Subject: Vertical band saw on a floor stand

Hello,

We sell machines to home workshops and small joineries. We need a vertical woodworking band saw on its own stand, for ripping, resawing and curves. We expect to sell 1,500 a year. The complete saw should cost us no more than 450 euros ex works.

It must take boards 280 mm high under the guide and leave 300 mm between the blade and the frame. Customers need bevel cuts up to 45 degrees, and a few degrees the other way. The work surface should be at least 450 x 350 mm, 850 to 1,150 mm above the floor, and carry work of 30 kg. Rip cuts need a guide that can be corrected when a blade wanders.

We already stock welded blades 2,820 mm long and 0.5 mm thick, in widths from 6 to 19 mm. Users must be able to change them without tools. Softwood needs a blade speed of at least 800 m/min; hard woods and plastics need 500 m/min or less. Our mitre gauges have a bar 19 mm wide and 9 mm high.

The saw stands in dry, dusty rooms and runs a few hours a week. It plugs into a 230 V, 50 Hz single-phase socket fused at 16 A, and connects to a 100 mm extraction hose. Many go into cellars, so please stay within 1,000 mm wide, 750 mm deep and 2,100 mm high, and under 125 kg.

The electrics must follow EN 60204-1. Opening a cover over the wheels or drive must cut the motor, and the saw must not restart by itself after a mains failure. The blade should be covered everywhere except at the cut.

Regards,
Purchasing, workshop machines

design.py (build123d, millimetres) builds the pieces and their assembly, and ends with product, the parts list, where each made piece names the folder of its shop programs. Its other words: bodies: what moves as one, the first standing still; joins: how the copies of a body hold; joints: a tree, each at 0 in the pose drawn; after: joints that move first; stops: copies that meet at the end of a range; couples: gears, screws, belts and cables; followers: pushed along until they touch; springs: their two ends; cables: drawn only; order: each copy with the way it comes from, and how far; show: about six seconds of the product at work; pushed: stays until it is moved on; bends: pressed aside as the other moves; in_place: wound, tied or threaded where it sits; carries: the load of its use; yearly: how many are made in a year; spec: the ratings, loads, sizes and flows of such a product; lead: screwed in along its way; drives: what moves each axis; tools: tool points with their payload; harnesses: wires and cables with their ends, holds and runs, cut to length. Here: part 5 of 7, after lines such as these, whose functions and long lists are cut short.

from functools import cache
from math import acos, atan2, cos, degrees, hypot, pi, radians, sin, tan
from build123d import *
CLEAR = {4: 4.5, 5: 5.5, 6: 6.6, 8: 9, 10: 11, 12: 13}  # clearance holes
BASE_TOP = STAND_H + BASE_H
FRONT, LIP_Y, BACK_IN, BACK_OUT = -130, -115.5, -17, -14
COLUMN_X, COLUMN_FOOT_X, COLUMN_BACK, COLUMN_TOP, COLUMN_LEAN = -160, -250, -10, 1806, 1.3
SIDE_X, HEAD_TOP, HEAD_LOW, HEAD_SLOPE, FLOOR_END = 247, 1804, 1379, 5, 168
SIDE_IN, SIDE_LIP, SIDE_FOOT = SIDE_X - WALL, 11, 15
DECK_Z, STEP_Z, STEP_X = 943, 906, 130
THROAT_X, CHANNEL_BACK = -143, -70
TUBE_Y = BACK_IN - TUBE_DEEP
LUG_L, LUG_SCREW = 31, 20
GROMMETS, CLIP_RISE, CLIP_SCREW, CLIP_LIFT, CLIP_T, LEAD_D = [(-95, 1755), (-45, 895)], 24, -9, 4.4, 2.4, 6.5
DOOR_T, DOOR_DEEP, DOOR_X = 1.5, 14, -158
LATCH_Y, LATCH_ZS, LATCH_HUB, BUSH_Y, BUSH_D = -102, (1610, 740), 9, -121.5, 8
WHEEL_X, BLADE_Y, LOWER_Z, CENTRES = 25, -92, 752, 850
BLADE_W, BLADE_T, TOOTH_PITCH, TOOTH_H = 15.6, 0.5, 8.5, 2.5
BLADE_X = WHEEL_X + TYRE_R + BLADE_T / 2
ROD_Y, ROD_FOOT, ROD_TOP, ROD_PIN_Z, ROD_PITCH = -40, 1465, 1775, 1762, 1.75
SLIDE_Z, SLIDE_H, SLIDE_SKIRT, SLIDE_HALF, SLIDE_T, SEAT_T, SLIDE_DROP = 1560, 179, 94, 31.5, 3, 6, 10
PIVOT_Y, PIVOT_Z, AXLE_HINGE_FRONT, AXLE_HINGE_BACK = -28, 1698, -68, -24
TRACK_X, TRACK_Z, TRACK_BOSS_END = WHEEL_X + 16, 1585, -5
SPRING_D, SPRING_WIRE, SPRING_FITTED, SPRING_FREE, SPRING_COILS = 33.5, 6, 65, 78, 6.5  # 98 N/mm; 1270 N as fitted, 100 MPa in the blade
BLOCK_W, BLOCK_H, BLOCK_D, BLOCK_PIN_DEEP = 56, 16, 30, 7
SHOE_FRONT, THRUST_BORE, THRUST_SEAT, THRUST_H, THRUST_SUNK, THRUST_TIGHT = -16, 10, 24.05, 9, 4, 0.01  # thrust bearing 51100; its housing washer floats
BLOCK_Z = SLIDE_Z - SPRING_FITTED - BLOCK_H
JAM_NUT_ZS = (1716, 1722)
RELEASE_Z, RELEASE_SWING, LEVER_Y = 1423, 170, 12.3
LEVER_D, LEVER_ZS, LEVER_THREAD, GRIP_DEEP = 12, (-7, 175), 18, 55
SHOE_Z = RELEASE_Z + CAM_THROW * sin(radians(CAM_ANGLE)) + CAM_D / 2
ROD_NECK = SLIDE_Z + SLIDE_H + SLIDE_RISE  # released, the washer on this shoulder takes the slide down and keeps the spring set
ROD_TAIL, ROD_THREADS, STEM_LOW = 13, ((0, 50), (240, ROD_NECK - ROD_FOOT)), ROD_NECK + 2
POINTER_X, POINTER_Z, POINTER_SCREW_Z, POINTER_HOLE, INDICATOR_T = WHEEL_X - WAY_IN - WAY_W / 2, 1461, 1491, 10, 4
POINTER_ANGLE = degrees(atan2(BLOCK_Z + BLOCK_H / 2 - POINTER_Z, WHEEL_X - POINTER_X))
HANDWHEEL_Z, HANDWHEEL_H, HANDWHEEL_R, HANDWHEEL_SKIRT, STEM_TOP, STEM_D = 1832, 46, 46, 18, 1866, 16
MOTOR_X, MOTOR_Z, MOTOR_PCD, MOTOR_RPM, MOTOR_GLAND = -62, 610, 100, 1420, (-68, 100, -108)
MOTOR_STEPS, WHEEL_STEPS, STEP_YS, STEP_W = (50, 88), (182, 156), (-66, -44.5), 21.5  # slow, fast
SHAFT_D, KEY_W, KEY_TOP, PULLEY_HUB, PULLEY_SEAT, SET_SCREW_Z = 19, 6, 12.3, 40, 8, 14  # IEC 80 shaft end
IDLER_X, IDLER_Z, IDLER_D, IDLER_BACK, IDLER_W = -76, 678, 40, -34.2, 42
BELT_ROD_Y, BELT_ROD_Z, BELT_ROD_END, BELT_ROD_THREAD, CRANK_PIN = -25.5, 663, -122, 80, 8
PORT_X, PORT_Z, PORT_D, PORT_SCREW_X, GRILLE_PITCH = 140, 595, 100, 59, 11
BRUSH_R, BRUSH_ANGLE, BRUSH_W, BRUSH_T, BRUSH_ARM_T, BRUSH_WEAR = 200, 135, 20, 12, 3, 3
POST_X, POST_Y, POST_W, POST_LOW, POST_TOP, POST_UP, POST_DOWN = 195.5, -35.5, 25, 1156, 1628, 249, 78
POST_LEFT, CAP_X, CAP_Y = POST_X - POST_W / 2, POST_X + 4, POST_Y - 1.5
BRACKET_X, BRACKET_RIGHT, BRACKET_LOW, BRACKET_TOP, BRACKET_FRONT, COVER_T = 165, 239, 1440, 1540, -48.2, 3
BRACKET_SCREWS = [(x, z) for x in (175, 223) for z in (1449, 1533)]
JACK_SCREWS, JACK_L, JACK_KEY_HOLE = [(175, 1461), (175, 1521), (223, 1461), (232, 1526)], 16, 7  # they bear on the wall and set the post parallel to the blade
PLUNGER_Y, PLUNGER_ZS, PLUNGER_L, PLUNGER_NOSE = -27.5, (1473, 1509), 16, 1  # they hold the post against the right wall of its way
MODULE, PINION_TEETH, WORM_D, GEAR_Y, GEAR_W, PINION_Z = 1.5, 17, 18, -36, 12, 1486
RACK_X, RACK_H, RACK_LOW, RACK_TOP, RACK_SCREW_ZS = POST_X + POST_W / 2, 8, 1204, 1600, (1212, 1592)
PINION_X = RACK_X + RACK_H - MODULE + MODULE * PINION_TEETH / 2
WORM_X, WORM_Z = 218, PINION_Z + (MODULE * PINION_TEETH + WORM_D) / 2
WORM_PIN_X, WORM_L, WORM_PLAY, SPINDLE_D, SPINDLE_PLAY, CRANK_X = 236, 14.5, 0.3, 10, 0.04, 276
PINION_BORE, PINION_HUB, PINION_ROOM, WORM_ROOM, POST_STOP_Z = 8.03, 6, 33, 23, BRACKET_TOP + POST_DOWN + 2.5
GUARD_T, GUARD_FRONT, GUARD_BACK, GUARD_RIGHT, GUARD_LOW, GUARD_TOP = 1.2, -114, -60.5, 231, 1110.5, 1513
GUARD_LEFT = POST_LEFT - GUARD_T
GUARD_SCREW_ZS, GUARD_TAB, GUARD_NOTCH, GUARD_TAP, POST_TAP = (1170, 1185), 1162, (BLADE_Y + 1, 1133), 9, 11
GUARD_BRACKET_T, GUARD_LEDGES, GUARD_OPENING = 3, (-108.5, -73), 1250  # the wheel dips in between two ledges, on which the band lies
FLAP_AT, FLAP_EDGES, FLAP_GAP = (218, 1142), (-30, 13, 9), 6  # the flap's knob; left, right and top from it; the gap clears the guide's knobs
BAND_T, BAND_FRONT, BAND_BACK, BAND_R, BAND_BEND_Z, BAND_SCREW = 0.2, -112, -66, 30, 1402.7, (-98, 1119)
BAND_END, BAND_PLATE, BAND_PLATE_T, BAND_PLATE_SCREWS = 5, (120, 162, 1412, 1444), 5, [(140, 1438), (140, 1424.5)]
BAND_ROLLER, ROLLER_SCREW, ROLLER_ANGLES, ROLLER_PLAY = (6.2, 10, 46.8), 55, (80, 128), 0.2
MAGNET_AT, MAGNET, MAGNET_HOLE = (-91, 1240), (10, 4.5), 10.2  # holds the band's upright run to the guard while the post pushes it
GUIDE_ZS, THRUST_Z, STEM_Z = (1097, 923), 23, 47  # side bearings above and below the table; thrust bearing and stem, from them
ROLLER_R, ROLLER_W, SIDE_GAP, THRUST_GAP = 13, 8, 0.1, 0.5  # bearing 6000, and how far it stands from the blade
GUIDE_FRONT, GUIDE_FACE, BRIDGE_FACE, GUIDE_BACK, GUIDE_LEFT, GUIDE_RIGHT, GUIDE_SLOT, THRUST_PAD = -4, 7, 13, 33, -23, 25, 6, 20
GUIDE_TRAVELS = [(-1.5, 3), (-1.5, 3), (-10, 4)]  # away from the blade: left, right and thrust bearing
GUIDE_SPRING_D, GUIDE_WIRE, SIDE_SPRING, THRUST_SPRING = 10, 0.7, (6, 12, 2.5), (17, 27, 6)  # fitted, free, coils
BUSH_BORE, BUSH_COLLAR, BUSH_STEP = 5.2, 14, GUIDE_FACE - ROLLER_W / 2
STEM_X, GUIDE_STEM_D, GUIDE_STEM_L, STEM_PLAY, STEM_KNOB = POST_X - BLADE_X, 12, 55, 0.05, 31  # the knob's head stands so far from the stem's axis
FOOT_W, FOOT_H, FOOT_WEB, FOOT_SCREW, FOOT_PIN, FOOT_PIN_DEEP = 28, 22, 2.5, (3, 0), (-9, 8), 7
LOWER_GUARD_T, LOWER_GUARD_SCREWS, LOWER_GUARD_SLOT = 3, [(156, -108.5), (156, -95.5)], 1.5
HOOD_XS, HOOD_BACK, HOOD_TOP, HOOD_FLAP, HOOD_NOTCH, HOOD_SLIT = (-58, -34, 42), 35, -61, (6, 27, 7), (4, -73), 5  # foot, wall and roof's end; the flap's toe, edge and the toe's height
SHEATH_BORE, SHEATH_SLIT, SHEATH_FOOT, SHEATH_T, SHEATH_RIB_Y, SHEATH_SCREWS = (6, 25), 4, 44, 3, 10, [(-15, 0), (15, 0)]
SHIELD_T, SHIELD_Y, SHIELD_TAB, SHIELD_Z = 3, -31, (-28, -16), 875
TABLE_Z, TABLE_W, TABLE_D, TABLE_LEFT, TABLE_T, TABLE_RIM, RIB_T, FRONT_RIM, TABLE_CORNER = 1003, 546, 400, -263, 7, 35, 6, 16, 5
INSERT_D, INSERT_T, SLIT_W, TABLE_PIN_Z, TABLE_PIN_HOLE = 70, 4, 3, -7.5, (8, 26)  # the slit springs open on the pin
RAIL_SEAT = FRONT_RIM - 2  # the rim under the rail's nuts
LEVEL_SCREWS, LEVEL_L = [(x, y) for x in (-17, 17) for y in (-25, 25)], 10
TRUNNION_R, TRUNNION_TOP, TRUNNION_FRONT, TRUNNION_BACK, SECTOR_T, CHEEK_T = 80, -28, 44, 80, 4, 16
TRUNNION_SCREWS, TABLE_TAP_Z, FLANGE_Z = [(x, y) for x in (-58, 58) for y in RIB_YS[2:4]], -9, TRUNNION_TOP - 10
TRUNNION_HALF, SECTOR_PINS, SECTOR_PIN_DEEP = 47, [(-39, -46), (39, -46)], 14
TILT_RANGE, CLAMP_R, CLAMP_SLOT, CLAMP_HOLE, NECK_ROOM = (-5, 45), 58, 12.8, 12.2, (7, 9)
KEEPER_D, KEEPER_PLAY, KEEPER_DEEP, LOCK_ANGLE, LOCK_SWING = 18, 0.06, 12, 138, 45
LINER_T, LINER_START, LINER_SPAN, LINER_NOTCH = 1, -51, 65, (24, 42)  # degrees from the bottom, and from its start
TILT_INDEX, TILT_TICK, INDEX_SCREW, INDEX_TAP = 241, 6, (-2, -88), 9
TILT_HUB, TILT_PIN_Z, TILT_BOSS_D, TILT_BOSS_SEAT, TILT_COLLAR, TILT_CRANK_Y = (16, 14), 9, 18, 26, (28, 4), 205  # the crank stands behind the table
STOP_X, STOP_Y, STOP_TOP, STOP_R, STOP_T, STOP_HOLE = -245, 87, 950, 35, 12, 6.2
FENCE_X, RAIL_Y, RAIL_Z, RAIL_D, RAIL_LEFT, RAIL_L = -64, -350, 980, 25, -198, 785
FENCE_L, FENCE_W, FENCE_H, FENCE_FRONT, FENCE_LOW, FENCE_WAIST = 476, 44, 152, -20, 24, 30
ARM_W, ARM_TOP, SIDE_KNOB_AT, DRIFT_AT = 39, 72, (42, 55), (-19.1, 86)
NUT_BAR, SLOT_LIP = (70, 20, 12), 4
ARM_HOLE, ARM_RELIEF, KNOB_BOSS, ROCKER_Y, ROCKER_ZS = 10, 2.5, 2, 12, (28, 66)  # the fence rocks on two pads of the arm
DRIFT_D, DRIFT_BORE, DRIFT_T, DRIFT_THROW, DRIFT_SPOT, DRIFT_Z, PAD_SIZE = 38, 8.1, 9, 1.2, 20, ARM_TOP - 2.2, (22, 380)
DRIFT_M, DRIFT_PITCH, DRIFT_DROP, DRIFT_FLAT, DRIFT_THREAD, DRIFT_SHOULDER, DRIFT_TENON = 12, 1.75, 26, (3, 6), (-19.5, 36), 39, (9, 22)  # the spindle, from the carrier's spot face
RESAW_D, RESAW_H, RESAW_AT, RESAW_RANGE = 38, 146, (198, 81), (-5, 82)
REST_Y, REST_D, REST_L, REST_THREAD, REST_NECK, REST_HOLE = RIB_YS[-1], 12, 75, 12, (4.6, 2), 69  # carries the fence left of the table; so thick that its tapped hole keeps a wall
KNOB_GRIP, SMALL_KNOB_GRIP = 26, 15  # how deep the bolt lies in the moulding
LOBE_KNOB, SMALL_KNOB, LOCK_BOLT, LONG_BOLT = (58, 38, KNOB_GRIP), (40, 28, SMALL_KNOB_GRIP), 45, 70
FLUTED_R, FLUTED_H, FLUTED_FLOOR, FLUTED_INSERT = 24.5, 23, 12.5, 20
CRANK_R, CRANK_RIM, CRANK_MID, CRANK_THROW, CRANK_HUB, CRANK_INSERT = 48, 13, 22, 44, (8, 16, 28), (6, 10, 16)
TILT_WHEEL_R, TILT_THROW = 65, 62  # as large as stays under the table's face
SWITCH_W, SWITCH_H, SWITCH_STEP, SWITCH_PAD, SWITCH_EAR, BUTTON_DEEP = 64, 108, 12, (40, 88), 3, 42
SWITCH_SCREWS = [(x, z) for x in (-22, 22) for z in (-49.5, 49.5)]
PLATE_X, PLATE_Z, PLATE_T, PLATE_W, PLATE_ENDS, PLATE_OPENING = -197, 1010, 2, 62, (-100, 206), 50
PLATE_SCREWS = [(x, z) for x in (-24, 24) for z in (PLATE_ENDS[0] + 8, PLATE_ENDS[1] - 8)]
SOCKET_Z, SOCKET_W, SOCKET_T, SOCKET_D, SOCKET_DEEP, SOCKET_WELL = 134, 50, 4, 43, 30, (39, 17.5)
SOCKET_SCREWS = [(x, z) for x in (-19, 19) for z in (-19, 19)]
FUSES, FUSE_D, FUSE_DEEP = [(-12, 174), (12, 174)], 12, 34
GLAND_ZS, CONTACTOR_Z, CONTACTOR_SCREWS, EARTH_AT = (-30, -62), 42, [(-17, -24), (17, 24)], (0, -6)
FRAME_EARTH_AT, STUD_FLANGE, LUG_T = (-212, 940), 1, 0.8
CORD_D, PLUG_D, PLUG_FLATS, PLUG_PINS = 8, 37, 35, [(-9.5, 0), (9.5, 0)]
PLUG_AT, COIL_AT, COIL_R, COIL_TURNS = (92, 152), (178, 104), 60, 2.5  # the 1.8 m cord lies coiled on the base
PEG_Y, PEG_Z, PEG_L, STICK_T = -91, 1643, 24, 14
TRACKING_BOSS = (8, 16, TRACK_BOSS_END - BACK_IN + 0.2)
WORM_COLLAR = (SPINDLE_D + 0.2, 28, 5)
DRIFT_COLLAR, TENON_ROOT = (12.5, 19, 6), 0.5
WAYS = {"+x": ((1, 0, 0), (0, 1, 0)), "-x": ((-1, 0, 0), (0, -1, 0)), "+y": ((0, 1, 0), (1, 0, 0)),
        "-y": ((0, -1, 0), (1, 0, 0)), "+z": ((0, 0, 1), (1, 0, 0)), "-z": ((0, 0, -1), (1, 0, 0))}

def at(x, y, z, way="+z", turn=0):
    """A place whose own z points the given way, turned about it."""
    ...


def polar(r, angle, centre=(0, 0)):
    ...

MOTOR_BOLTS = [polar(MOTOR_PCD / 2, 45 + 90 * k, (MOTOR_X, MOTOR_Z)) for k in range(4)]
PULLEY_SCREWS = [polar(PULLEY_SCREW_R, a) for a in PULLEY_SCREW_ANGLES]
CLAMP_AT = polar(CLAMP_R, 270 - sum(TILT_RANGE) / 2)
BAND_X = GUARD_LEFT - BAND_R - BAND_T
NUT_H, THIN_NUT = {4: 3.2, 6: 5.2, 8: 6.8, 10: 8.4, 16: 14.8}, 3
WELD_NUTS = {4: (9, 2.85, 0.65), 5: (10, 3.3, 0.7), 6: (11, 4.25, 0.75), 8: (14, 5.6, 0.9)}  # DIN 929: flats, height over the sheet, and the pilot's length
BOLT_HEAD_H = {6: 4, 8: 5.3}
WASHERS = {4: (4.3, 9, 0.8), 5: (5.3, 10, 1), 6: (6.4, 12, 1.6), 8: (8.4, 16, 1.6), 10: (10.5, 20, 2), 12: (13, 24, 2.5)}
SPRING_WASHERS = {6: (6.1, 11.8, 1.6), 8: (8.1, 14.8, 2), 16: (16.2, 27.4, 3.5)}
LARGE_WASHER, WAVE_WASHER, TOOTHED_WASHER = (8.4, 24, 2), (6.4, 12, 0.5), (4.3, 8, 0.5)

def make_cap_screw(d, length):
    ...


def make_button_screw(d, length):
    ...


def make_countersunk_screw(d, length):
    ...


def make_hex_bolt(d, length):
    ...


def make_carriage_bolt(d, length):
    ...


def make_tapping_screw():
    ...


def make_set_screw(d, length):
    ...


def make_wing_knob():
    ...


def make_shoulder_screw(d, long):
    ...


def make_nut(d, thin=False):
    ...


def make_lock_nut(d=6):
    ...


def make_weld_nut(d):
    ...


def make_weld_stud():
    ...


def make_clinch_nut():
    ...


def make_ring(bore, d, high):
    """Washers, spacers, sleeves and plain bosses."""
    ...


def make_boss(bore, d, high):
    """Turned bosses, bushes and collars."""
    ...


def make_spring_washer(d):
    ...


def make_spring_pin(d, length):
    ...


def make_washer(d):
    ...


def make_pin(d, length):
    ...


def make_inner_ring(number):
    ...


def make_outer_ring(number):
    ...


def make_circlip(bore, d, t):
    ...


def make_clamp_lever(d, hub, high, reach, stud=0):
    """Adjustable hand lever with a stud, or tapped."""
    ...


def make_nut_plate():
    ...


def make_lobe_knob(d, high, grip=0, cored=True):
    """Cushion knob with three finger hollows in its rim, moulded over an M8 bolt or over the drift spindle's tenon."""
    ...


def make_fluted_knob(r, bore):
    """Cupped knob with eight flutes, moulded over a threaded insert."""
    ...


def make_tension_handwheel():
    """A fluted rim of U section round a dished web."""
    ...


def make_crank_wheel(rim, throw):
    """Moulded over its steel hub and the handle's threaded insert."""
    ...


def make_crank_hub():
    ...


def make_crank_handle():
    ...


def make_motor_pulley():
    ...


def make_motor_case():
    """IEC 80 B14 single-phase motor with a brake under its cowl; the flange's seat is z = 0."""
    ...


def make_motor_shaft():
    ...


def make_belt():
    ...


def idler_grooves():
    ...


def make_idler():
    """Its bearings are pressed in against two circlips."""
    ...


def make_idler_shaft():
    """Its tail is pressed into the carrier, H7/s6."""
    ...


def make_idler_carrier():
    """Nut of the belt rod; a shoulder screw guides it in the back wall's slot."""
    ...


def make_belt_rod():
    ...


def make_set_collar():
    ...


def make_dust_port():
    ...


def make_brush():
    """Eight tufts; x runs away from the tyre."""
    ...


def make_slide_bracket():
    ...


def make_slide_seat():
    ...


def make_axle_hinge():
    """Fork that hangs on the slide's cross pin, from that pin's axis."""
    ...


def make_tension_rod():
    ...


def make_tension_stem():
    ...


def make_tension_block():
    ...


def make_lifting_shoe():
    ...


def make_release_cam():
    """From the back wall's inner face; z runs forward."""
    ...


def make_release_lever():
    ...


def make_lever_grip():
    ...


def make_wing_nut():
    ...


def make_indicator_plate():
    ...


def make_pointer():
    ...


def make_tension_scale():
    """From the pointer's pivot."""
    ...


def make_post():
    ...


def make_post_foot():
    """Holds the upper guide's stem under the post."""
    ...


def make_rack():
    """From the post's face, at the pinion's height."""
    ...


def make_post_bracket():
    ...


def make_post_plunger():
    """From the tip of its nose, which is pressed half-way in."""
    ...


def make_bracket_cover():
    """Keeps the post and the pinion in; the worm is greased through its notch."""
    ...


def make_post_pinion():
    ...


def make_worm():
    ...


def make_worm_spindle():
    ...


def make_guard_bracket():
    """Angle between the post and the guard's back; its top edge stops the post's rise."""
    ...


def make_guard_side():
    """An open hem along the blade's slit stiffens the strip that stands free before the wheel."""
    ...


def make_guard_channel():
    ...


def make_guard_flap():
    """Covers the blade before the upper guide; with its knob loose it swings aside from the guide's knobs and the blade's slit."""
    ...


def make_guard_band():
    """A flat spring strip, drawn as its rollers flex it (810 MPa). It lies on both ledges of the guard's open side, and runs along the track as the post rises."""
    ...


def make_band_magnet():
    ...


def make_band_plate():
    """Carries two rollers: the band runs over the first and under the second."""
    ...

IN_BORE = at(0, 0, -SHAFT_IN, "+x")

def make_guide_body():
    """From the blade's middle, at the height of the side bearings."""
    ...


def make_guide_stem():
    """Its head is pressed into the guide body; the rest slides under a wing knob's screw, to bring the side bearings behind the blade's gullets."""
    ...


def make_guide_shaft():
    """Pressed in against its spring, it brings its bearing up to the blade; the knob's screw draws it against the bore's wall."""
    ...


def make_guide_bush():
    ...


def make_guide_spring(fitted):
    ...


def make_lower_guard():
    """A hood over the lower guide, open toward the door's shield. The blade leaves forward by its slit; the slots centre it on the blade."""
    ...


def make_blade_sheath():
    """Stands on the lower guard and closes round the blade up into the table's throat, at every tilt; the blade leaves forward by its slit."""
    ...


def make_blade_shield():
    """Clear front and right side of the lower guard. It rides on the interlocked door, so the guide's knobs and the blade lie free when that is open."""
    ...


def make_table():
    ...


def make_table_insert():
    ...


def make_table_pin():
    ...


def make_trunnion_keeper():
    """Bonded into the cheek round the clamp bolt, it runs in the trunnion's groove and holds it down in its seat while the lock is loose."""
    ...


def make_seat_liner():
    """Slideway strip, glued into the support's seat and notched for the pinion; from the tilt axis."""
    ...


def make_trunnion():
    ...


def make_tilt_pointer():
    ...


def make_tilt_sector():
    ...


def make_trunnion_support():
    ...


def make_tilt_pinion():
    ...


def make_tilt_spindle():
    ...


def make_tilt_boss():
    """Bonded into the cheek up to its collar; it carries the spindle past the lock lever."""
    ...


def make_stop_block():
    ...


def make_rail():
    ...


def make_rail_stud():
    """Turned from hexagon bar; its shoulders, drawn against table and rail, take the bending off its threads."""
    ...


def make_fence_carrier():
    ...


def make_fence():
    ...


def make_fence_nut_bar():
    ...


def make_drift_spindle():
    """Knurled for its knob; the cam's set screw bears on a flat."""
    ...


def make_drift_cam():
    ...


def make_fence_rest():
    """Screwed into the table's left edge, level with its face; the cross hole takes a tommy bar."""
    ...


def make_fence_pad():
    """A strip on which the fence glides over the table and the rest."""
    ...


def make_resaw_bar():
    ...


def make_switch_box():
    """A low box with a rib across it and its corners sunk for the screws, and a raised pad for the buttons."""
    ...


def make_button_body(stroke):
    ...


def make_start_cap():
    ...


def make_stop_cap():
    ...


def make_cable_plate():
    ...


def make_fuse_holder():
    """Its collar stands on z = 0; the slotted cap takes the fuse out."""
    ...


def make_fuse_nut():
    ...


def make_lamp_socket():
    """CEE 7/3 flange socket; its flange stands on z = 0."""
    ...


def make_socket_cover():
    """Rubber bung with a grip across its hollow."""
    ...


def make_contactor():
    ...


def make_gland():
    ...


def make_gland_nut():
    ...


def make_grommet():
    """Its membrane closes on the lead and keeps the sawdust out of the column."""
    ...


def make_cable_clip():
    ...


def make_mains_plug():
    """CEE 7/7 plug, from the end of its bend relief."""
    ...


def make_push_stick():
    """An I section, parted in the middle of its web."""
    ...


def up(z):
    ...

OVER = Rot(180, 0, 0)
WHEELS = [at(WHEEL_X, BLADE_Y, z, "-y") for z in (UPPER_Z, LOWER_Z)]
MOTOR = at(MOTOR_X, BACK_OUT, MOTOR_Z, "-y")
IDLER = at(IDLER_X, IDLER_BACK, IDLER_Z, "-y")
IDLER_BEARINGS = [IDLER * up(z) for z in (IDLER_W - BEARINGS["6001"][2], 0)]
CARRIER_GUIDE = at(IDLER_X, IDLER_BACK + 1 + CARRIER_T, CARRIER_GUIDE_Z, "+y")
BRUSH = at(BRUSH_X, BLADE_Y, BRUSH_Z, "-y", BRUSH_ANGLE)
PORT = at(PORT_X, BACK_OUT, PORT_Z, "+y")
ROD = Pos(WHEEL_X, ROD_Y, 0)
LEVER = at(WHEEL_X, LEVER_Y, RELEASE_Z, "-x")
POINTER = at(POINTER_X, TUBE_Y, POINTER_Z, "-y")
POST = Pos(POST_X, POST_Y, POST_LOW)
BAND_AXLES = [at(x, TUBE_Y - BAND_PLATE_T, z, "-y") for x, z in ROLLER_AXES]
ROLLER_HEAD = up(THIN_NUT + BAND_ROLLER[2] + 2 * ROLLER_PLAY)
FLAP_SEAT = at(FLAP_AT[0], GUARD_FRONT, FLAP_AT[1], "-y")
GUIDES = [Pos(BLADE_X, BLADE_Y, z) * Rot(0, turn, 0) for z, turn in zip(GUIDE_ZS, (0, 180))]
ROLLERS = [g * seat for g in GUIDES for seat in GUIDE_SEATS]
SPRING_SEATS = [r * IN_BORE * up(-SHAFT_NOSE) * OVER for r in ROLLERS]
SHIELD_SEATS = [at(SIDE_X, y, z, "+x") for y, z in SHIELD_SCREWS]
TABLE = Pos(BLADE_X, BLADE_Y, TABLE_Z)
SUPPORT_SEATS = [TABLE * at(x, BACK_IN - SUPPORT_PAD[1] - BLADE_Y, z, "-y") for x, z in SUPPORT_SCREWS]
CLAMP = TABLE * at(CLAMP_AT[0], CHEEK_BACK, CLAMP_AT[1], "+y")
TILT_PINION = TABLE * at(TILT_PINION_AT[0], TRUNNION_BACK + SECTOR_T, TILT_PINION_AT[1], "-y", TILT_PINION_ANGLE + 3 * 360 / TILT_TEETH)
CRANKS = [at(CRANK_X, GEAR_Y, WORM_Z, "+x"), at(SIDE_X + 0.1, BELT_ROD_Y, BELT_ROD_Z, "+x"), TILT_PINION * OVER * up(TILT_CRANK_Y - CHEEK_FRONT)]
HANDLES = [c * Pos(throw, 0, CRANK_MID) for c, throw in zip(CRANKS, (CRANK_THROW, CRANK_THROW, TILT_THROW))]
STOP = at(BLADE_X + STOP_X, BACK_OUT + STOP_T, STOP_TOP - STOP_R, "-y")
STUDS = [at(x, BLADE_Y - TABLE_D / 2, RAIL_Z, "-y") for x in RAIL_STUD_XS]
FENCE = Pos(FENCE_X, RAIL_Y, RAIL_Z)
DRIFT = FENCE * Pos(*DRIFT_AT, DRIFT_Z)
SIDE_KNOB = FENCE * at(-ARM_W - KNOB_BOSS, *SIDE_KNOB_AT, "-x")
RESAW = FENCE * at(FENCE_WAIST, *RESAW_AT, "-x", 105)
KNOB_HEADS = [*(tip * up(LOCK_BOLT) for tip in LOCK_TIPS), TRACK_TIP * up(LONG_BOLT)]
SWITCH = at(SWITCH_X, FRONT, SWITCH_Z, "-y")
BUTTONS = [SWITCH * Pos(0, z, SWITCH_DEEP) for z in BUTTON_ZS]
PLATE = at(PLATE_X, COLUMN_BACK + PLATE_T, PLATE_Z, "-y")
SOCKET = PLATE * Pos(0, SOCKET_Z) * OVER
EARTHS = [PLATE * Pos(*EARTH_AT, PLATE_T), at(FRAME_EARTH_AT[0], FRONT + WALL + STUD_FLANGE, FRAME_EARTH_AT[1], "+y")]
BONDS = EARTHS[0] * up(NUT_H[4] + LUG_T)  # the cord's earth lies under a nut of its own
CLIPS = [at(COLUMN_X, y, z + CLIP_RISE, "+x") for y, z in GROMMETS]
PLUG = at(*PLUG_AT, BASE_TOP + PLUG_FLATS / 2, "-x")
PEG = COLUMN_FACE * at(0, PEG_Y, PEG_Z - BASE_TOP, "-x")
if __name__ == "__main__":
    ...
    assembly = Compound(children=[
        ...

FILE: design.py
        *[WHEELS[1] * at(*s, BLADE_Y - STEP_YS[0], "-z") * make_spring_washer(6) for s in PULLEY_SCREWS],  # Pulley lock washer
        *[WHEELS[1] * at(*s, BLADE_Y - STEP_YS[0] - SPRING_WASHERS[6][2], "-z") * make_cap_screw(6, 30) for s in PULLEY_SCREWS],  # Pulley screw
        MOTOR * make_motor_case(),  # Motor case
        MOTOR * make_motor_shaft(),  # Motor shaft
        *[at(x, BACK_IN, z, "-y") * make_washer(6) for x, z in MOTOR_BOLTS],  # Motor washer
        *[at(x, BACK_IN - WASHERS[6][2], z, "-y") * make_spring_washer(6) for x, z in MOTOR_BOLTS],  # Motor lock washer
        *[at(x, BACK_IN - WASHERS[6][2] - SPRING_WASHERS[6][2], z, "-y") * make_hex_bolt(6, 20) for x, z in MOTOR_BOLTS],  # Motor bolt
        MOTOR * make_motor_pulley(),  # Motor pulley
        *[MOTOR * at(x, y, SET_SCREW_Z, way) * up(8) * make_set_screw(6, 8) for x, y, way in ((KEY_TOP - 0.3, 0, "+x"), (0, SHAFT_D / 2, "+y"))],  # Pulley set screw
        at(MOTOR_X, STEP_YS[1], MOTOR_Z, "-y") * make_belt(),  # Belt
        IDLER * make_idler(),  # Idler
        *[b * make_inner_ring("6001") for b in IDLER_BEARINGS],  # Idler bearing inner
        *[b * make_outer_ring("6001") for b in IDLER_BEARINGS],  # Idler bearing outer
        *[IDLER * up(z + 0.05) * make_circlip(23.5, 29.3, 1.2) for z in idler_grooves()],  # Idler ring
        IDLER * make_idler_shaft(),  # Idler shaft
        IDLER * make_idler_carrier(),  # Idler carrier
        IDLER * up(IDLER_W + 0.05) * make_circlip(11.5, 15.5, 1),  # Idler circlip
        CARRIER_GUIDE * up(5 - WASHERS[8][2]) * make_washer(8),  # Idler washer
        CARRIER_GUIDE * make_shoulder_screw(6, 5),  # Carrier screw
        at(BELT_ROD_END, BELT_ROD_Y, BELT_ROD_Z, "+x") * make_belt_rod(),  # Belt rod
        at(SIDE_IN - 8.1, BELT_ROD_Y, BELT_ROD_Z, "+x") * make_set_collar(),  # Set collar
        at(SIDE_IN - 4.1, BELT_ROD_Y - 8, BELT_ROD_Z, "-y") * make_set_screw(4, 4),  # Collar screw
        *[c * make_crank_wheel(CRANK_R, CRANK_THROW) for c in CRANKS[:2]],  # Crank wheel
        CRANKS[2] * make_crank_wheel(TILT_WHEEL_R, TILT_THROW),  # Tilt wheel
        *[c * make_crank_hub() for c in CRANKS],  # Crank hub
        *[h * up(-CRANK_INSERT[2] / 2) * make_ring(*CRANK_INSERT) for h in HANDLES],  # Handle insert
        *[h * up(CRANK_INSERT[2] / 2) * make_crank_handle() for h in HANDLES],  # Crank handle
        *[c * at(0, -8, CRANK_PIN, "+y") * make_spring_pin(3, 16) for c in CRANKS],  # Crank pin
        PORT * make_dust_port(),  # Dust port
        *[at(PORT_X + i * PORT_SCREW_X, BACK_IN, PORT_Z, "-y") * make_tapping_screw() for i in (-1, 1)],  # Port screw
        BRUSH * make_brush(),  # Brush
        BRUSH * at(0, BRUSH_T / 2 + BRUSH_ARM_T, 0, "+y") * make_hex_bolt(6, 25),  # Brush bolt
        BRUSH * at(0, -BRUSH_T / 2, 0, "-y") * make_washer(6),  # Brush washer
        BRUSH * at(0, -BRUSH_T / 2 - WASHERS[6][2], 0, "-y") * make_lock_nut(),  # Lock nut

        ROD * up(SLIDE_Z) * make_slide_bracket(),  # Slide bracket
        *[ROD * up(SLIDE_Z + z) * make_slide_seat() for z in (0, SLIDE_H - SEAT_T)],  # Slide seat
        at(TRACK_X, TRACK_BOSS_END, TRACK_Z, "-y") * make_boss(*TRACKING_BOSS),  # Tracking boss
        Pos(WHEEL_X, PIVOT_Y, PIVOT_Z) * make_axle_hinge(),  # Axle hinge
        at(WHEEL_X - 50, PIVOT_Y, PIVOT_Z, "+x") * make_pin(10, 100),  # Slide pin
        ROD * up(ROD_FOOT) * make_tension_rod(),  # Tension rod
        *[ROD * up(z) * make_nut(12, True) for z in JAM_NUT_ZS],  # Rod nut
        ROD * up(ROD_NECK) * make_washer(10),  # Stem washer
        ROD * up(STEM_LOW) * make_tension_stem(),  # Tension stem
        ROD * at(0, -8, ROD_PIN_Z, "+y") * make_spring_pin(4, 16),  # Stem pin
        ROD * up(HANDWHEEL_Z) * make_tension_handwheel(),  # Tension handwheel
        ROD * at(0, -11, HANDWHEEL_Z + CRANK_PIN, "+y") * make_spring_pin(4, 22),  # Handwheel pin
        ROD * up(BLOCK_Z + BLOCK_H) * make_ring(SPRING_D - 2 * SPRING_WIRE, SPRING_D, SPRING_FITTED),  # Tension spring
        ROD * up(BLOCK_Z) * make_tension_block(),  # Tension block
        ROD * at(0, -8, BLOCK_Z + BLOCK_H / 2, "-y") * make_spring_pin(4, 16),  # Pointer pin
        ROD * up(ROD_FOOT - 3) * make_ring(10, 23.8, 3),  # Thrust shaft washer
        ROD * up(ROD_FOOT - THRUST_H) * make_ring(11, 24, 6),  # Thrust housing washer
        ROD * up(SHOE_Z) * make_lifting_shoe(),  # Lifting shoe
        at(WHEEL_X, BACK_IN, RELEASE_Z, "-y") * make_release_cam(),  # Release cam
        LEVER * make_release_lever(),  # Release lever
        LEVER * up(LEVER_ZS[1] - GRIP_DEEP) * make_lever_grip(),  # Lever grip
        at(TRACK_X, TRACK_BOSS_END, TRACK_Z, "+y") * make_wing_nut(),  # Wing nut
        POINTER * make_indicator_plate(),  # Indicator plate
        POINTER * Pos(0, POINTER_SCREW_Z - POINTER_Z, INDICATOR_T) * make_cap_screw(5, 16),  # Indicator screw
        POINTER * at(0, 0, INDICATOR_T + 0.4, turn=POINTER_ANGLE) * make_pointer(),  # Pointer
        POINTER * up(INDICATOR_T) * make_shoulder_screw(4, 2),  # Pointer screw
        POINTER * make_tension_scale(),  # Tension scale
        *[k * up(-KNOB_GRIP) * make_lobe_knob(*LOBE_KNOB) for k in KNOB_HEADS],  # Lobe knob
        *[k * make_hex_bolt(8, LOCK_BOLT) for k in KNOB_HEADS[:2]],  # Lock bolt
        KNOB_HEADS[2] * make_hex_bolt(8, LONG_BOLT),  # Tracking bolt

        POST * make_post(),  # Guide post
        POST * make_post_foot(),  # Post foot
        POST * at(*FOOT_SCREW, -FOOT_WEB, "-z") * make_button_screw(6, 12),  # Foot screw
        POST * Pos(*FOOT_PIN, -6) * make_spring_pin(3, 12),  # Foot pin
        Pos(RACK_X, GEAR_Y, PINION_Z) * make_rack(),  # Rack
        *[at(RACK_X + RACK_H, GEAR_Y, z, "+x") * make_countersunk_screw(4, 16) for z in RACK_SCREW_ZS],  # Rack screw
        at(POST_X, BRACKET_FRONT - 2.8, POST_STOP_Z, "+y") * make_spring_pin(5, 16),  # Post stop pin
        at(POST_X, BACK_IN, PINION_Z, "-y") * make_post_bracket(),  # Post bracket
        at(POST_X, BRACKET_FRONT, PINION_Z, "-y") * make_bracket_cover(),  # Bracket cover
        *[at(x, y, z, way) * make_cap_screw(6, 16) for y, way in ((BACK_OUT, "+y"), (BRACKET_FRONT - COVER_T, "-y")) for x, z in BRACKET_SCREWS],  # Bracket screw
        *[at(x, BACK_IN - JACK_L, z, "-y") * make_set_screw(6, JACK_L) for x, z in JACK_SCREWS],  # Jack screw
        *[at(POST_LEFT, PLUNGER_Y, z, "-x") * make_post_plunger() for z in PLUNGER_ZS],  # Post plunger
        at(PINION_X, GEAR_Y + GEAR_W / 2, PINION_Z, "-y") * make_post_pinion(),  # Post pinion
        at(PINION_X, BACK_IN - 2, PINION_Z, "-y") * make_pin(8, 28),  # Pinion pin
        at(WORM_X, GEAR_Y, WORM_Z, "+x") * make_worm(),  # Worm
        at(WORM_X, GEAR_Y, WORM_Z, "+x") * make_worm_spindle(),  # Worm spindle
        at(WORM_PIN_X, GEAR_Y - 7, WORM_Z, "+y") * make_spring_pin(3, 14),  # Worm pin
        at(SIDE_IN - 0.1, GEAR_Y, WORM_Z, "-x") * make_boss(*WORM_COLLAR),  # Worm collar
        POST * make_guard_side(),  # Guard side
        POST * make_guard_channel(),  # Guard channel
        POST * make_guard_bracket(),  # Guard bracket
        *[at(POST_LEFT - GUARD_BRACKET_T, POST_Y, z, "-x") * make_washer(5) for z in GUARD_SCREW_ZS],  # Guard washer
        *[at(POST_LEFT - GUARD_BRACKET_T - WASHERS[5][2], POST_Y, z, "-x") * make_cap_screw(5, 12) for z in GUARD_SCREW_ZS],  # Guard screw
        Pos(BAND_X, BAND_FRONT, BAND_BEND_Z) * make_guard_band(),  # Guard band
        at(GUARD_LEFT - BAND_T, *BAND_SCREW, "-x") * make_washer(5),  # Band washer
        at(GUARD_LEFT - BAND_T - WASHERS[5][2], *BAND_SCREW, "-x") * make_cap_screw(5, 8),  # Band screw
        at(POST_LEFT, *BAND_SCREW, "+x") * make_clinch_nut(),  # Band nut
        at(GUARD_LEFT, *MAGNET_AT, "+x") * make_band_magnet(),  # Band magnet
        FLAP_SEAT * up(-GUARD_T) * OVER * make_clinch_nut(),  # Flap nut
        FLAP_SEAT * make_ring(CLEAR[5], 10, FLAP_GAP),  # Flap spacer
        FLAP_SEAT * up(FLAP_GAP) * make_guard_flap(),  # Guard flap
        FLAP_SEAT * at(0, 0, FLAP_GAP + GUARD_T, turn=90) * make_wing_knob(),  # Flap knob
        Location() * make_band_plate(),  # Band plate
        *[at(x, TUBE_Y - BAND_PLATE_T, z, "-y") * make_cap_screw(5, 16) for x, z in BAND_PLATE_SCREWS],  # Band plate screw
        *[a * make_nut(6, True) for a in BAND_AXLES],  # Roller nut
        *[a * up(THIN_NUT + ROLLER_PLAY) * make_boss(*BAND_ROLLER) for a in BAND_AXLES],  # Band roller
        BAND_AXLES[0] * ROLLER_HEAD * make_cap_screw(6, ROLLER_SCREW),  # Roller screw
        BAND_AXLES[1] * ROLLER_HEAD * make_cap_screw(6, ROLLER_SCREW),  # Keeper screw
        TABLE * make_lower_guard(),  # Lower guard
        *[Pos(x, y, STEP_Z + LOWER_GUARD_T) * make_washer(5) for x, y in LOWER_GUARD_SCREWS],  # Guard washer
        *[Pos(x, y, STEP_Z + LOWER_GUARD_T + WASHERS[5][2]) * make_cap_screw(5, 12) for x, y in LOWER_GUARD_SCREWS],  # Guard screw
        TABLE * make_blade_sheath(),  # Blade sheath
        *[TABLE * Pos(x, y, HOOD_TOP + SHEATH_T) * make_button_screw(4, 6) for x, y in SHEATH_SCREWS],  # Sheath screw
        TABLE * make_blade_shield(),  # Blade shield
        *[s * up(z) * make_washer(4) for z in (0, WASHERS[4][2] + SHIELD_T) for s in SHIELD_SEATS],  # Shield washer
        *[s * up(2 * WASHERS[4][2] + SHIELD_T) * make_button_screw(4, 10) for s in SHIELD_SEATS],  # Shield screw
        at(SIDE_X - DOOR_T, BUSH_Y, SHIELD_Z, "-x") * make_nut_plate(),  # Nut plate
        *[g * make_guide_body() for g in GUIDES],  # Guide body
        *[g * at(STEM_X, BRIDGE_FACE, STEM_Z, "+y") * make_guide_stem() for g in GUIDES],  # Guide stem
        at(POST_X - STEM_KNOB, POST_Y, GUIDE_ZS[0] + STEM_Z, "-x") * make_wing_knob(),  # Stem knob
        at(BLADE_X - STEM_X, BACK_IN - LUG_SCREW, GUIDE_ZS[1] - STEM_Z - STEM_KNOB, "-z") * make_wing_knob(),  # Stem knob
        *[r * IN_BORE * make_guide_shaft() for r in ROLLERS],  # Guide shaft
        *[s * make_guide_spring(SIDE_SPRING[0]) for s in SPRING_SEATS[:2] + SPRING_SEATS[3:5]],  # Side spring
        *[s * make_guide_spring(THRUST_SPRING[0]) for s in SPRING_SEATS[2::3]],  # Thrust spring
        *[r * make_guide_bush() for r in ROLLERS],  # Guide bush
        *[r * up(BUSH_STEP) * make_inner_ring("6000") for r in ROLLERS],  # Guide bearing inner
        *[r * up(BUSH_STEP) * make_outer_ring("6000") for r in ROLLERS],  # Guide bearing outer
        *[r * up(BUSH_STEP + ROLLER_W) * make_ring(5.3, 15, 1) for r in ROLLERS],  # Guide washer
        *[r * at(0, 0, BUSH_STEP + ROLLER_W + 1, turn=90) * make_wing_knob() for r in ROLLERS],  # Guide knob

        TABLE * make_table(),  # Table
        TABLE * make_table_insert(),  # Table insert
        *[TABLE * at(x, y, -INSERT_T - LEVEL_L, "-z") * make_set_screw(6, LEVEL_L) for x, y in LEVEL_SCREWS],  # Levelling screw
        TABLE * Pos(0, -TABLE_D / 2, TABLE_PIN_Z) * make_table_pin(),  # Table pin
        TABLE * at(TABLE_LEFT, REST_Y, -REST_D / 2, "-x") * make_fence_rest(),  # Fence rest
        TABLE * make_trunnion(),  # Trunnion
        *[TABLE * at(x, y, FLANGE_Z, "-z") * make_cap_screw(8, 25) for x, y in TRUNNION_SCREWS],  # Trunnion screw
        TABLE * make_tilt_sector(),  # Tilt sector
        *[TABLE * at(x, TRUNNION_BACK + SECTOR_T - 0.3, z, "-y") * make_spring_pin(5, 16) for x, z in SECTOR_PINS],  # Sector pin
        TABLE * make_trunnion_support(),  # Trunnion support
        TABLE * Rot(0, -LINER_START, 0) * make_seat_liner(),  # Seat liner

        CLAMP * OVER * up(0.5) * make_trunnion_keeper(),  # Trunnion keeper
        TABLE * at(0, TRUNNION_FRONT, 0, "-y") * make_tilt_pointer(),  # Tilt pointer
        TABLE * at(INDEX_SCREW[0], TRUNNION_FRONT - GUARD_T, INDEX_SCREW[1], "-y") * make_button_screw(4, 8),  # Index screw
        *[s * make_spring_washer(8) for s in SUPPORT_SEATS],  # Support lock washer
        *[s * up(SPRING_WASHERS[8][2]) * make_cap_screw(8, 30) for s in SUPPORT_SEATS],  # Support screw
        TABLE * at(CLAMP_AT[0], TRUNNION_FRONT, CLAMP_AT[1], "-y", -sum(TILT_RANGE) / 2) * make_carriage_bolt(12, 80),  # Clamp bolt
        CLAMP * make_washer(12),  # Clamp washer
        CLAMP * at(0, 0, WASHERS[12][2], turn=LOCK_ANGLE) * make_clamp_lever(12, 22, 42, 90),  # Table lock lever
        TILT_PINION * make_tilt_pinion(),  # Tilt pinion
        TILT_PINION * make_tilt_spindle(),  # Tilt spindle
        TILT_PINION * OVER * make_tilt_boss(),  # Tilt boss
        TILT_PINION * at(0, -8, TILT_PIN_Z, "+y") * make_spring_pin(3, 16),  # Tilt pin
        at(BLADE_X + STOP_X, BLADE_Y + STOP_Y, STOP_TOP + BOLT_HEAD_H[8], "-z") * make_hex_bolt(8, 35),  # Stop bolt
        TABLE * at(STOP_X, STOP_Y, -TABLE_RIM, "-z") * make_nut(8),  # Stop nut
        STOP * make_stop_block(),  # Stop block
        STOP * up(-0.55) * make_ring(*WAVE_WASHER),  # Stop wave washer
        STOP * OVER * up(0.6) * make_hex_bolt(6, 25),  # Stop block bolt
        STOP * up(STOP_T + BACK_OUT - BACK_IN) * make_lock_nut(),  # Lock nut

        at(RAIL_LEFT, RAIL_Y, RAIL_Z, "+x") * make_rail(),  # Fence rail
        *[s * make_rail_stud() for s in STUDS],  # Rail stud
        *[s * up(z) * make_washer(10) for z in (0, -RAIL_SEAT - WASHERS[10][2]) for s in STUDS],  # Rail washer
        *[s * up(-RAIL_SEAT - WASHERS[10][2] - NUT_H[10]) * make_nut(10) for s in STUDS],  # Rail nut
        FENCE * make_fence_carrier(),  # Fence carrier
        FENCE * Pos(0, FENCE_FRONT, FENCE_LOW) * make_fence(),  # Fence
        FENCE * at(SLOT_LIP, *SIDE_KNOB_AT, "+x") * make_fence_nut_bar(),  # Fence nut bar
        FENCE * Pos(FENCE_W - 12, FENCE_FRONT + FENCE_L - 5 - PAD_SIZE[1] / 2, TABLE_Z - RAIL_Z) * make_fence_pad(),  # Fence pad
        SIDE_KNOB * make_ring(*LARGE_WASHER),  # Side washer
        RESAW * make_washer(8),  # Fence washer
        SIDE_KNOB * up(LARGE_WASHER[2]) * make_lobe_knob(*SMALL_KNOB, cored=False),  # Small knob
        SIDE_KNOB * up(LARGE_WASHER[2] + SMALL_KNOB_GRIP) * make_hex_bolt(8, LONG_BOLT),  # Small knob bolt
        DRIFT * make_drift_spindle(),  # Drift spindle
        DRIFT * at(0, 0, DRIFT_SHOULDER, turn=75) * make_lobe_knob(*LOBE_KNOB[:2]),  # Drift knob
        DRIFT * up(-DRIFT_DROP - DRIFT_T / 2) * make_drift_cam(),  # Drift cam
        DRIFT * at(DRIFT_FLAT[0] + 10, 0, -DRIFT_DROP, "+x") * make_set_screw(5, 10),  # Cam screw
        DRIFT * make_boss(*DRIFT_COLLAR),  # Drift collar
        DRIFT * up(DRIFT_COLLAR[2]) * make_fluted_knob(FLUTED_R, FLUTED_INSERT),  # Drift lock knob
        DRIFT * up(DRIFT_COLLAR[2]) * make_ring(DRIFT_M, FLUTED_INSERT, FLUTED_FLOOR),  # Drift lock nut
        FENCE * Pos(FENCE_W + RESAW_D / 2, RESAW_AT[0], FENCE_LOW) * make_resaw_bar(),  # Resaw bar
        RESAW * up(WASHERS[8][2]) * make_clamp_lever(8, 16, 36, 50, 30),  # Resaw lever

        SWITCH * make_switch_box(),  # Switch box
        *[SWITCH * Pos(x, z, SWITCH_EAR) * make_button_screw(4, 10) for x, z in SWITCH_SCREWS],  # Panel screw
        BUTTONS[0] * make_button_body(3),  # Start button body
        BUTTONS[0] * make_start_cap(),  # Start button cap
        BUTTONS[1] * make_button_body(4),  # Stop button body
        BUTTONS[1] * make_stop_cap(),  # Stop button cap
        *[b * up(-7.5) * make_ring(22, 28, 5) for b in BUTTONS],  # Button nut
        PLATE * make_cable_plate(),  # Cable plate
        *[PLATE * Pos(x, z) * OVER * make_button_screw(4, 10) for x, z in PLATE_SCREWS],  # Panel screw
        PLATE * Pos(0, CONTACTOR_Z, PLATE_T) * make_contactor(),  # Contactor
        *[PLATE * Pos(x, CONTACTOR_Z + z) * OVER * make_button_screw(4, 10) for x, z in CONTACTOR_SCREWS],  # Panel screw
        SOCKET * make_lamp_socket(),  # Lamp socket
        SOCKET * up(SOCKET_T) * make_socket_cover(),  # Socket cover
        *[SOCKET * Pos(x, z, SOCKET_T) * make_button_screw(4, 10) for x, z in SOCKET_SCREWS],  # Panel screw
        *[SOCKET * Pos(x, z, -PLATE_T) * OVER * make_nut(4) for x, z in SOCKET_SCREWS],  # Socket nut
        *[PLATE * Pos(x, z) * OVER * make_fuse_holder() for x, z in FUSES],  # Fuse holder
        *[PLATE * Pos(x, z, PLATE_T) * make_fuse_nut() for x, z in FUSES],  # Fuse nut
        PLATE * Pos(*EARTH_AT) * OVER * make_ring(*TOOTHED_WASHER),  # Earth washer
        PLATE * Pos(*EARTH_AT, -TOOTHED_WASHER[2]) * OVER * make_button_screw(4, 20),  # Earth stud
        EARTHS[1] * up(-STUD_FLANGE) * make_weld_stud(),  # Frame earth stud
        *[s * make_nut(4) for s in (*EARTHS, BONDS)],  # Earth nut
        *[s * up(NUT_H[4] + lugs * LUG_T) * make_lock_nut(4) for s, lugs in ((BONDS, 3), (EARTHS[1], 1))],  # Earth lock nut
        *[PLATE * Pos(0, z) * OVER * make_gland() for z in GLAND_ZS],  # Cable gland
        *[PLATE * Pos(0, z, PLATE_T) * make_gland_nut() for z in GLAND_ZS],  # Gland nut
        *[at(COLUMN_X, y, z, "-x") * make_grommet() for y, z in GROMMETS],  # Grommet
        *[c * make_cable_clip() for c in CLIPS],  # Cable clip
        *[c * Pos(CLIP_SCREW, 0, CLIP_T) * make_button_screw(4, 10) for c in CLIPS],  # Clip screw
        PLUG * make_mains_plug(),  # Mains plug
        PEG * up(WELD_NUTS[6][1] + PEG_L) * make_cap_screw(6, 35),  # Peg screw
        PEG * up(WELD_NUTS[6][1]) * make_ring(6.2, 8, PEG_L),  # Peg sleeve
        PEG * make_weld_nut(6),  # Peg nut
        PEG * up(WELD_NUTS[6][1] + 0.5) * make_push_stick(),  # Push stick
    ])


# ---------------------------------------------------------------- Product

def made(material, finish, *names, **more):
    return {n: {"folder": n.lower().replace(" ", "_"), "material": material, "finish": finish, **more} for n in names}


def bought(what, *names, **more):
    return {n: {"bought": what, **more} for n in names}


def spring_pins(d, length, *names):
    return bought(f"ISO 8752 slotted spring pin {d}x{length}", *names, **SPRINGY, grams=round(0.004 * d * d * length, 1))


def ball_bearing(number, name, *grams):
    return {f"{name} bearing {ring}": {"bought": f"sealed ball bearing {number}-2RS", "finish": "steel", "grams": g} for ring, g in zip(("inner", "outer"), grams)}


def thread(male, d, pitch, start, end):
    return {"male": male, "d": d, "pitch": pitch, "from": list(start), "to": list(end)}


def weld_nut(d, pitch, grams, *names):
    return bought(f"DIN 929 weld nut M{d}", *names, finish=GREY, material=STEEL, grams=grams, threads=[thread(False, d, pitch, (0, 0, 0), (0, 0, WELD_NUTS[d][1]))])


def some(name, *numbers):
    return [f"{name}-{k}" for k in numbers]


def span(name, first, last):
    return some(name, *range(first, last + 1))


def copies(*names):
    """Names of copies; one without a number is the first of its piece."""
    flat = [n for item in names for n in ([item] if isinstance(item, str) else item)]
    return [n if n[0] == "@" or n.rpartition("-")[2].isdigit() else f"{n}-1" for n in flat]


def join(how, first, *others):
    return [[other, *copies(first), how] for other in copies(*others)]


def first(*names):
    return {"put": copies(*names)}


def put(way, travel, *names):
    return {"put": copies(*names), "from": list(WAYS[way][0] if way in WAYS else way), "travel": travel}


def each(way, travel, *names):
    return [put(way, travel, n) for n in names]


def led(name, *path):
    return {"put": copies(name), "path": [list(move) for move in path]}


def from_door(name, forward, aside, rise):
    """In through a door opening, past its lip."""
    return led(name, (0, -forward, 0), (aside, 0, rise), (0, -130, 0))


def group(name, *steps):
    return {"group": name, "steps": list(steps)}


def joint(name, kind, on, place, way, limits=None, **more):
    point = place.position if isinstance(place, Location) else place
    return {"name": name, "type": kind, "on": on, "moves": name, "at": list(point), "axis": list(way.direction if isinstance(way, Axis) else WAYS[way][0]),
            **({"range": list(limits)} if limits else {}), **more}


def wire_end(on, by, place, out, **more):
    return {"on": on, "by": by, "at": list(place.position), "out": list(WAYS[out][0]), **more}


def hold(place, along, **more):
    return {"at": list(place.position), "along": list(WAYS[along][0]), **more}


def cord_coil():
    """From the top turn down to the base."""
    last = round(8 * COIL_TURNS)
    return [[*polar(COIL_R, 90 - 45 * k, COIL_AT), BASE_TOP + (CORD_D + 0.5) * (0.5 + (last - k) / 8)] for k in range(last + 1)]


def sleeved(*via):
    return {"via": list(via), "cover": "sleeve"}


RED, GREY, BLACK, PLASTIC = "#e00a28 paint", "#b4b7ba paint", "#1d1d1f paint", "#232325 plastic"
STEEL, SHEET, BAR = "mild steel S235", "steel DC01", "free-cutting steel 11SMnPb30"
DARK = {"finish": "blackened steel"}
SPRINGY = {**DARK, "material": "spring steel"}
RACK_RATIO = pi * MODULE * PINION_TEETH / 360
BLOCK_RANGE = (SPRING_FITTED - SPRING_FREE + 0.5, 5)  # from no tension to 1750 N; backed off further, the wheel sinks with the block
FENCE_RANGE = (THROAT_X - FENCE_X, BLADE_X - BLADE_T / 2 - FENCE_X - FENCE_W)
DRIFT_ANGLE = degrees(atan2(DRIFT_THROW, DRIFT_AT[1] - ROCKER_Y))
SPRING_COPIES = copies(some("Side spring", 1, 2), "Thrust spring-1", some("Side spring", 3, 4), "Thrust spring-2")
KEY_NAMES = [f"{screw} screw key" for screw in ("Jack", "Guard", "Bracket", "Hub")]
CRANK_WHEELS = copies(some("Crank wheel", 1, 2), "Tilt wheel")
GUIDE_MOUNTS = ["post"] * 3 + ["frame"] * 3
# The blade ends each range; the slots go on, for a blade that is narrower or runs off centre
GUIDE_RANGES = [(-gap, far) for gap, (_, far) in zip((SIDE_GAP, SIDE_GAP, THRUST_GAP), GUIDE_TRAVELS)] * 2


def wheel_steps(k, wheel):
    front, back = 2 * k - 1, 2 * k
    return [first(wheel), put("+y", 30, f"Wheel circlip-{back}"),
            put("-y", 60, f"Wheel bearing inner-{back}", f"Wheel bearing outer-{back}"), put("-y", 50, f"Bearing spacer-{k}"),
            put("-y", 40, f"Wheel bearing inner-{front}", f"Wheel bearing outer-{front}"), put("-y", 30, f"Wheel circlip-{front}"), put("-y", 50, f"Tyre-{k}")]


def guide_joints(k):
    seat, shaft = ROLLERS[k - 1], f"guide shaft {k}"
    return [joint(shaft, "slide", GUIDE_MOUNTS[k - 1], seat * IN_BORE, seat.x_axis, GUIDE_RANGES[k - 1], after={f"guide knob {k}": 180},
                  holds_by=[f"Guide bush-{k}", f"Guide body-{(k + 2) // 3}"]),
            joint(f"guide bearing {k}", "hinge", shaft, seat * up(BUSH_STEP), seat.z_axis),
            joint(f"guide knob {k}", "screw", shaft, seat, seat.z_axis, (0, 180), pitch=0.8)]


def guide_steps(k):
    steps = [first(f"Guide body-{k}"), put("+y", 40, f"Guide stem-{k}")]
    for n in range(3 * k - 2, 3 * k + 1):
        along, out = (tuple(axis.direction) for axis in (ROLLERS[n - 1].x_axis, ROLLERS[n - 1].z_axis))
        steps += [*each(along, 40, SPRING_COPIES[n - 1], f"Guide shaft-{n}"), put(out, 40, f"Guide bush-{n}"),
                  put(out, 40, f"Guide bearing inner-{n}", f"Guide bearing outer-{n}"), *each(out, 50, f"Guide washer-{n}", f"Guide knob-{n}")]
    return steps


def door_steps(k, door):
    two = (2 * k - 1, 2 * k)
    return [first(door), *each("+y", 40, f"Key plate-{k}", f"Door key-{k}", some("Key washer", *two), some("Key screw", *two)),
            put("-x", 15, f"Bush screw-{k}"), put("+x", 15, f"Latch bush-{k}"), put("+y", 70, some("Nut plate", *two)),
            *(put("-y", 30, f"Hinge door leaf-{n}", f"Hinge frame leaf-{n}", f"Hinge pin-{n}") for n in two), put("-y", 30, span("Hinge screw", 4 * k - 3, 4 * k))]


def crank_wheel_group(k, way):
    return group(f"crank wheel {k}", first(f"Crank hub-{k}", f"Handle insert-{k}"), put(way, 40, CRANK_WHEELS[k - 1]))


def crank_steps(k, name, shaft):
    return [crank_wheel_group(k, "+x"),
            group(name, first(shaft), put("+x", 30, f"@crank wheel {k}"), put("+z", 70, f"Crank pin-{k}"), put("+x", 20, f"Crank handle-{k}"))]


def knob(name, moulding, core, way):
    return group(name, first(core), put(way, 40, moulding))


product = {
    "name": "14-inch vertical band saw on stand",
    "yearly": 1500,
    "pieces": {
        **made(SHEET, RED, "Leg", "Arch panel", "End panel", "Shelf", "Upper door", "Lower door"),
        **made(STEEL, RED, "Foot plate", "Key plate"),
        **made(STEEL, GREY, "Base", "Base sleeve", "Column", "Column web", "Column cap", "Blade channel", "Upper back", "Upper roof", "Upper side",
               "Upper floor", "Lower back", "Lower deck", "Lower side", "Left way", "Right way", "Left brace", "Right brace", "Strut", "Rear brace",
               "Axle boss", "Release boss", "Spindle boss", "Guide lug", "Cable plate", "Band track", "Band cover", "Column stiffener", "Scale bracket",
               "Floor end", "Brace cap", "Brush bracket", "Support pad"),
        **made(SHEET, BLACK, "Guard flap", "Guard side", "Guard channel", "Guard bracket", "Lower guard", "Tool holder"),
        **made(SHEET, "#f2c200 paint", "Pointer", "Tilt pointer"),
        **made(STEEL, "zinc steel", "Slide bracket", "Slide seat", "Tracking boss", "Indicator plate", "Tilt sector",
               "Stop block", "Fence nut bar", "Table pin"),
        **made(STEEL, "blackened steel", "Nut plate", "Guide post", "Post foot", "Bracket cover", "Band plate", "Tension stem", "Lifting shoe"),
        **made(STEEL, "blackened steel", "Tension block", threads=[thread(False, 12, ROD_PITCH, (0, 0, 0), (0, 0, BLOCK_H))]),
        **made("steel C45", "blackened steel", "Tension rod", threads=[thread(True, 12, ROD_PITCH, (0, 0, a), (0, 0, b)) for a, b in ROD_THREADS]),
        **made("steel C45", "blackened steel", "Release cam", threads=[thread(False, LEVER_D, 1.75, (-10, 0, BACK_IN - LEVER_Y), (10, 0, BACK_IN - LEVER_Y))]),
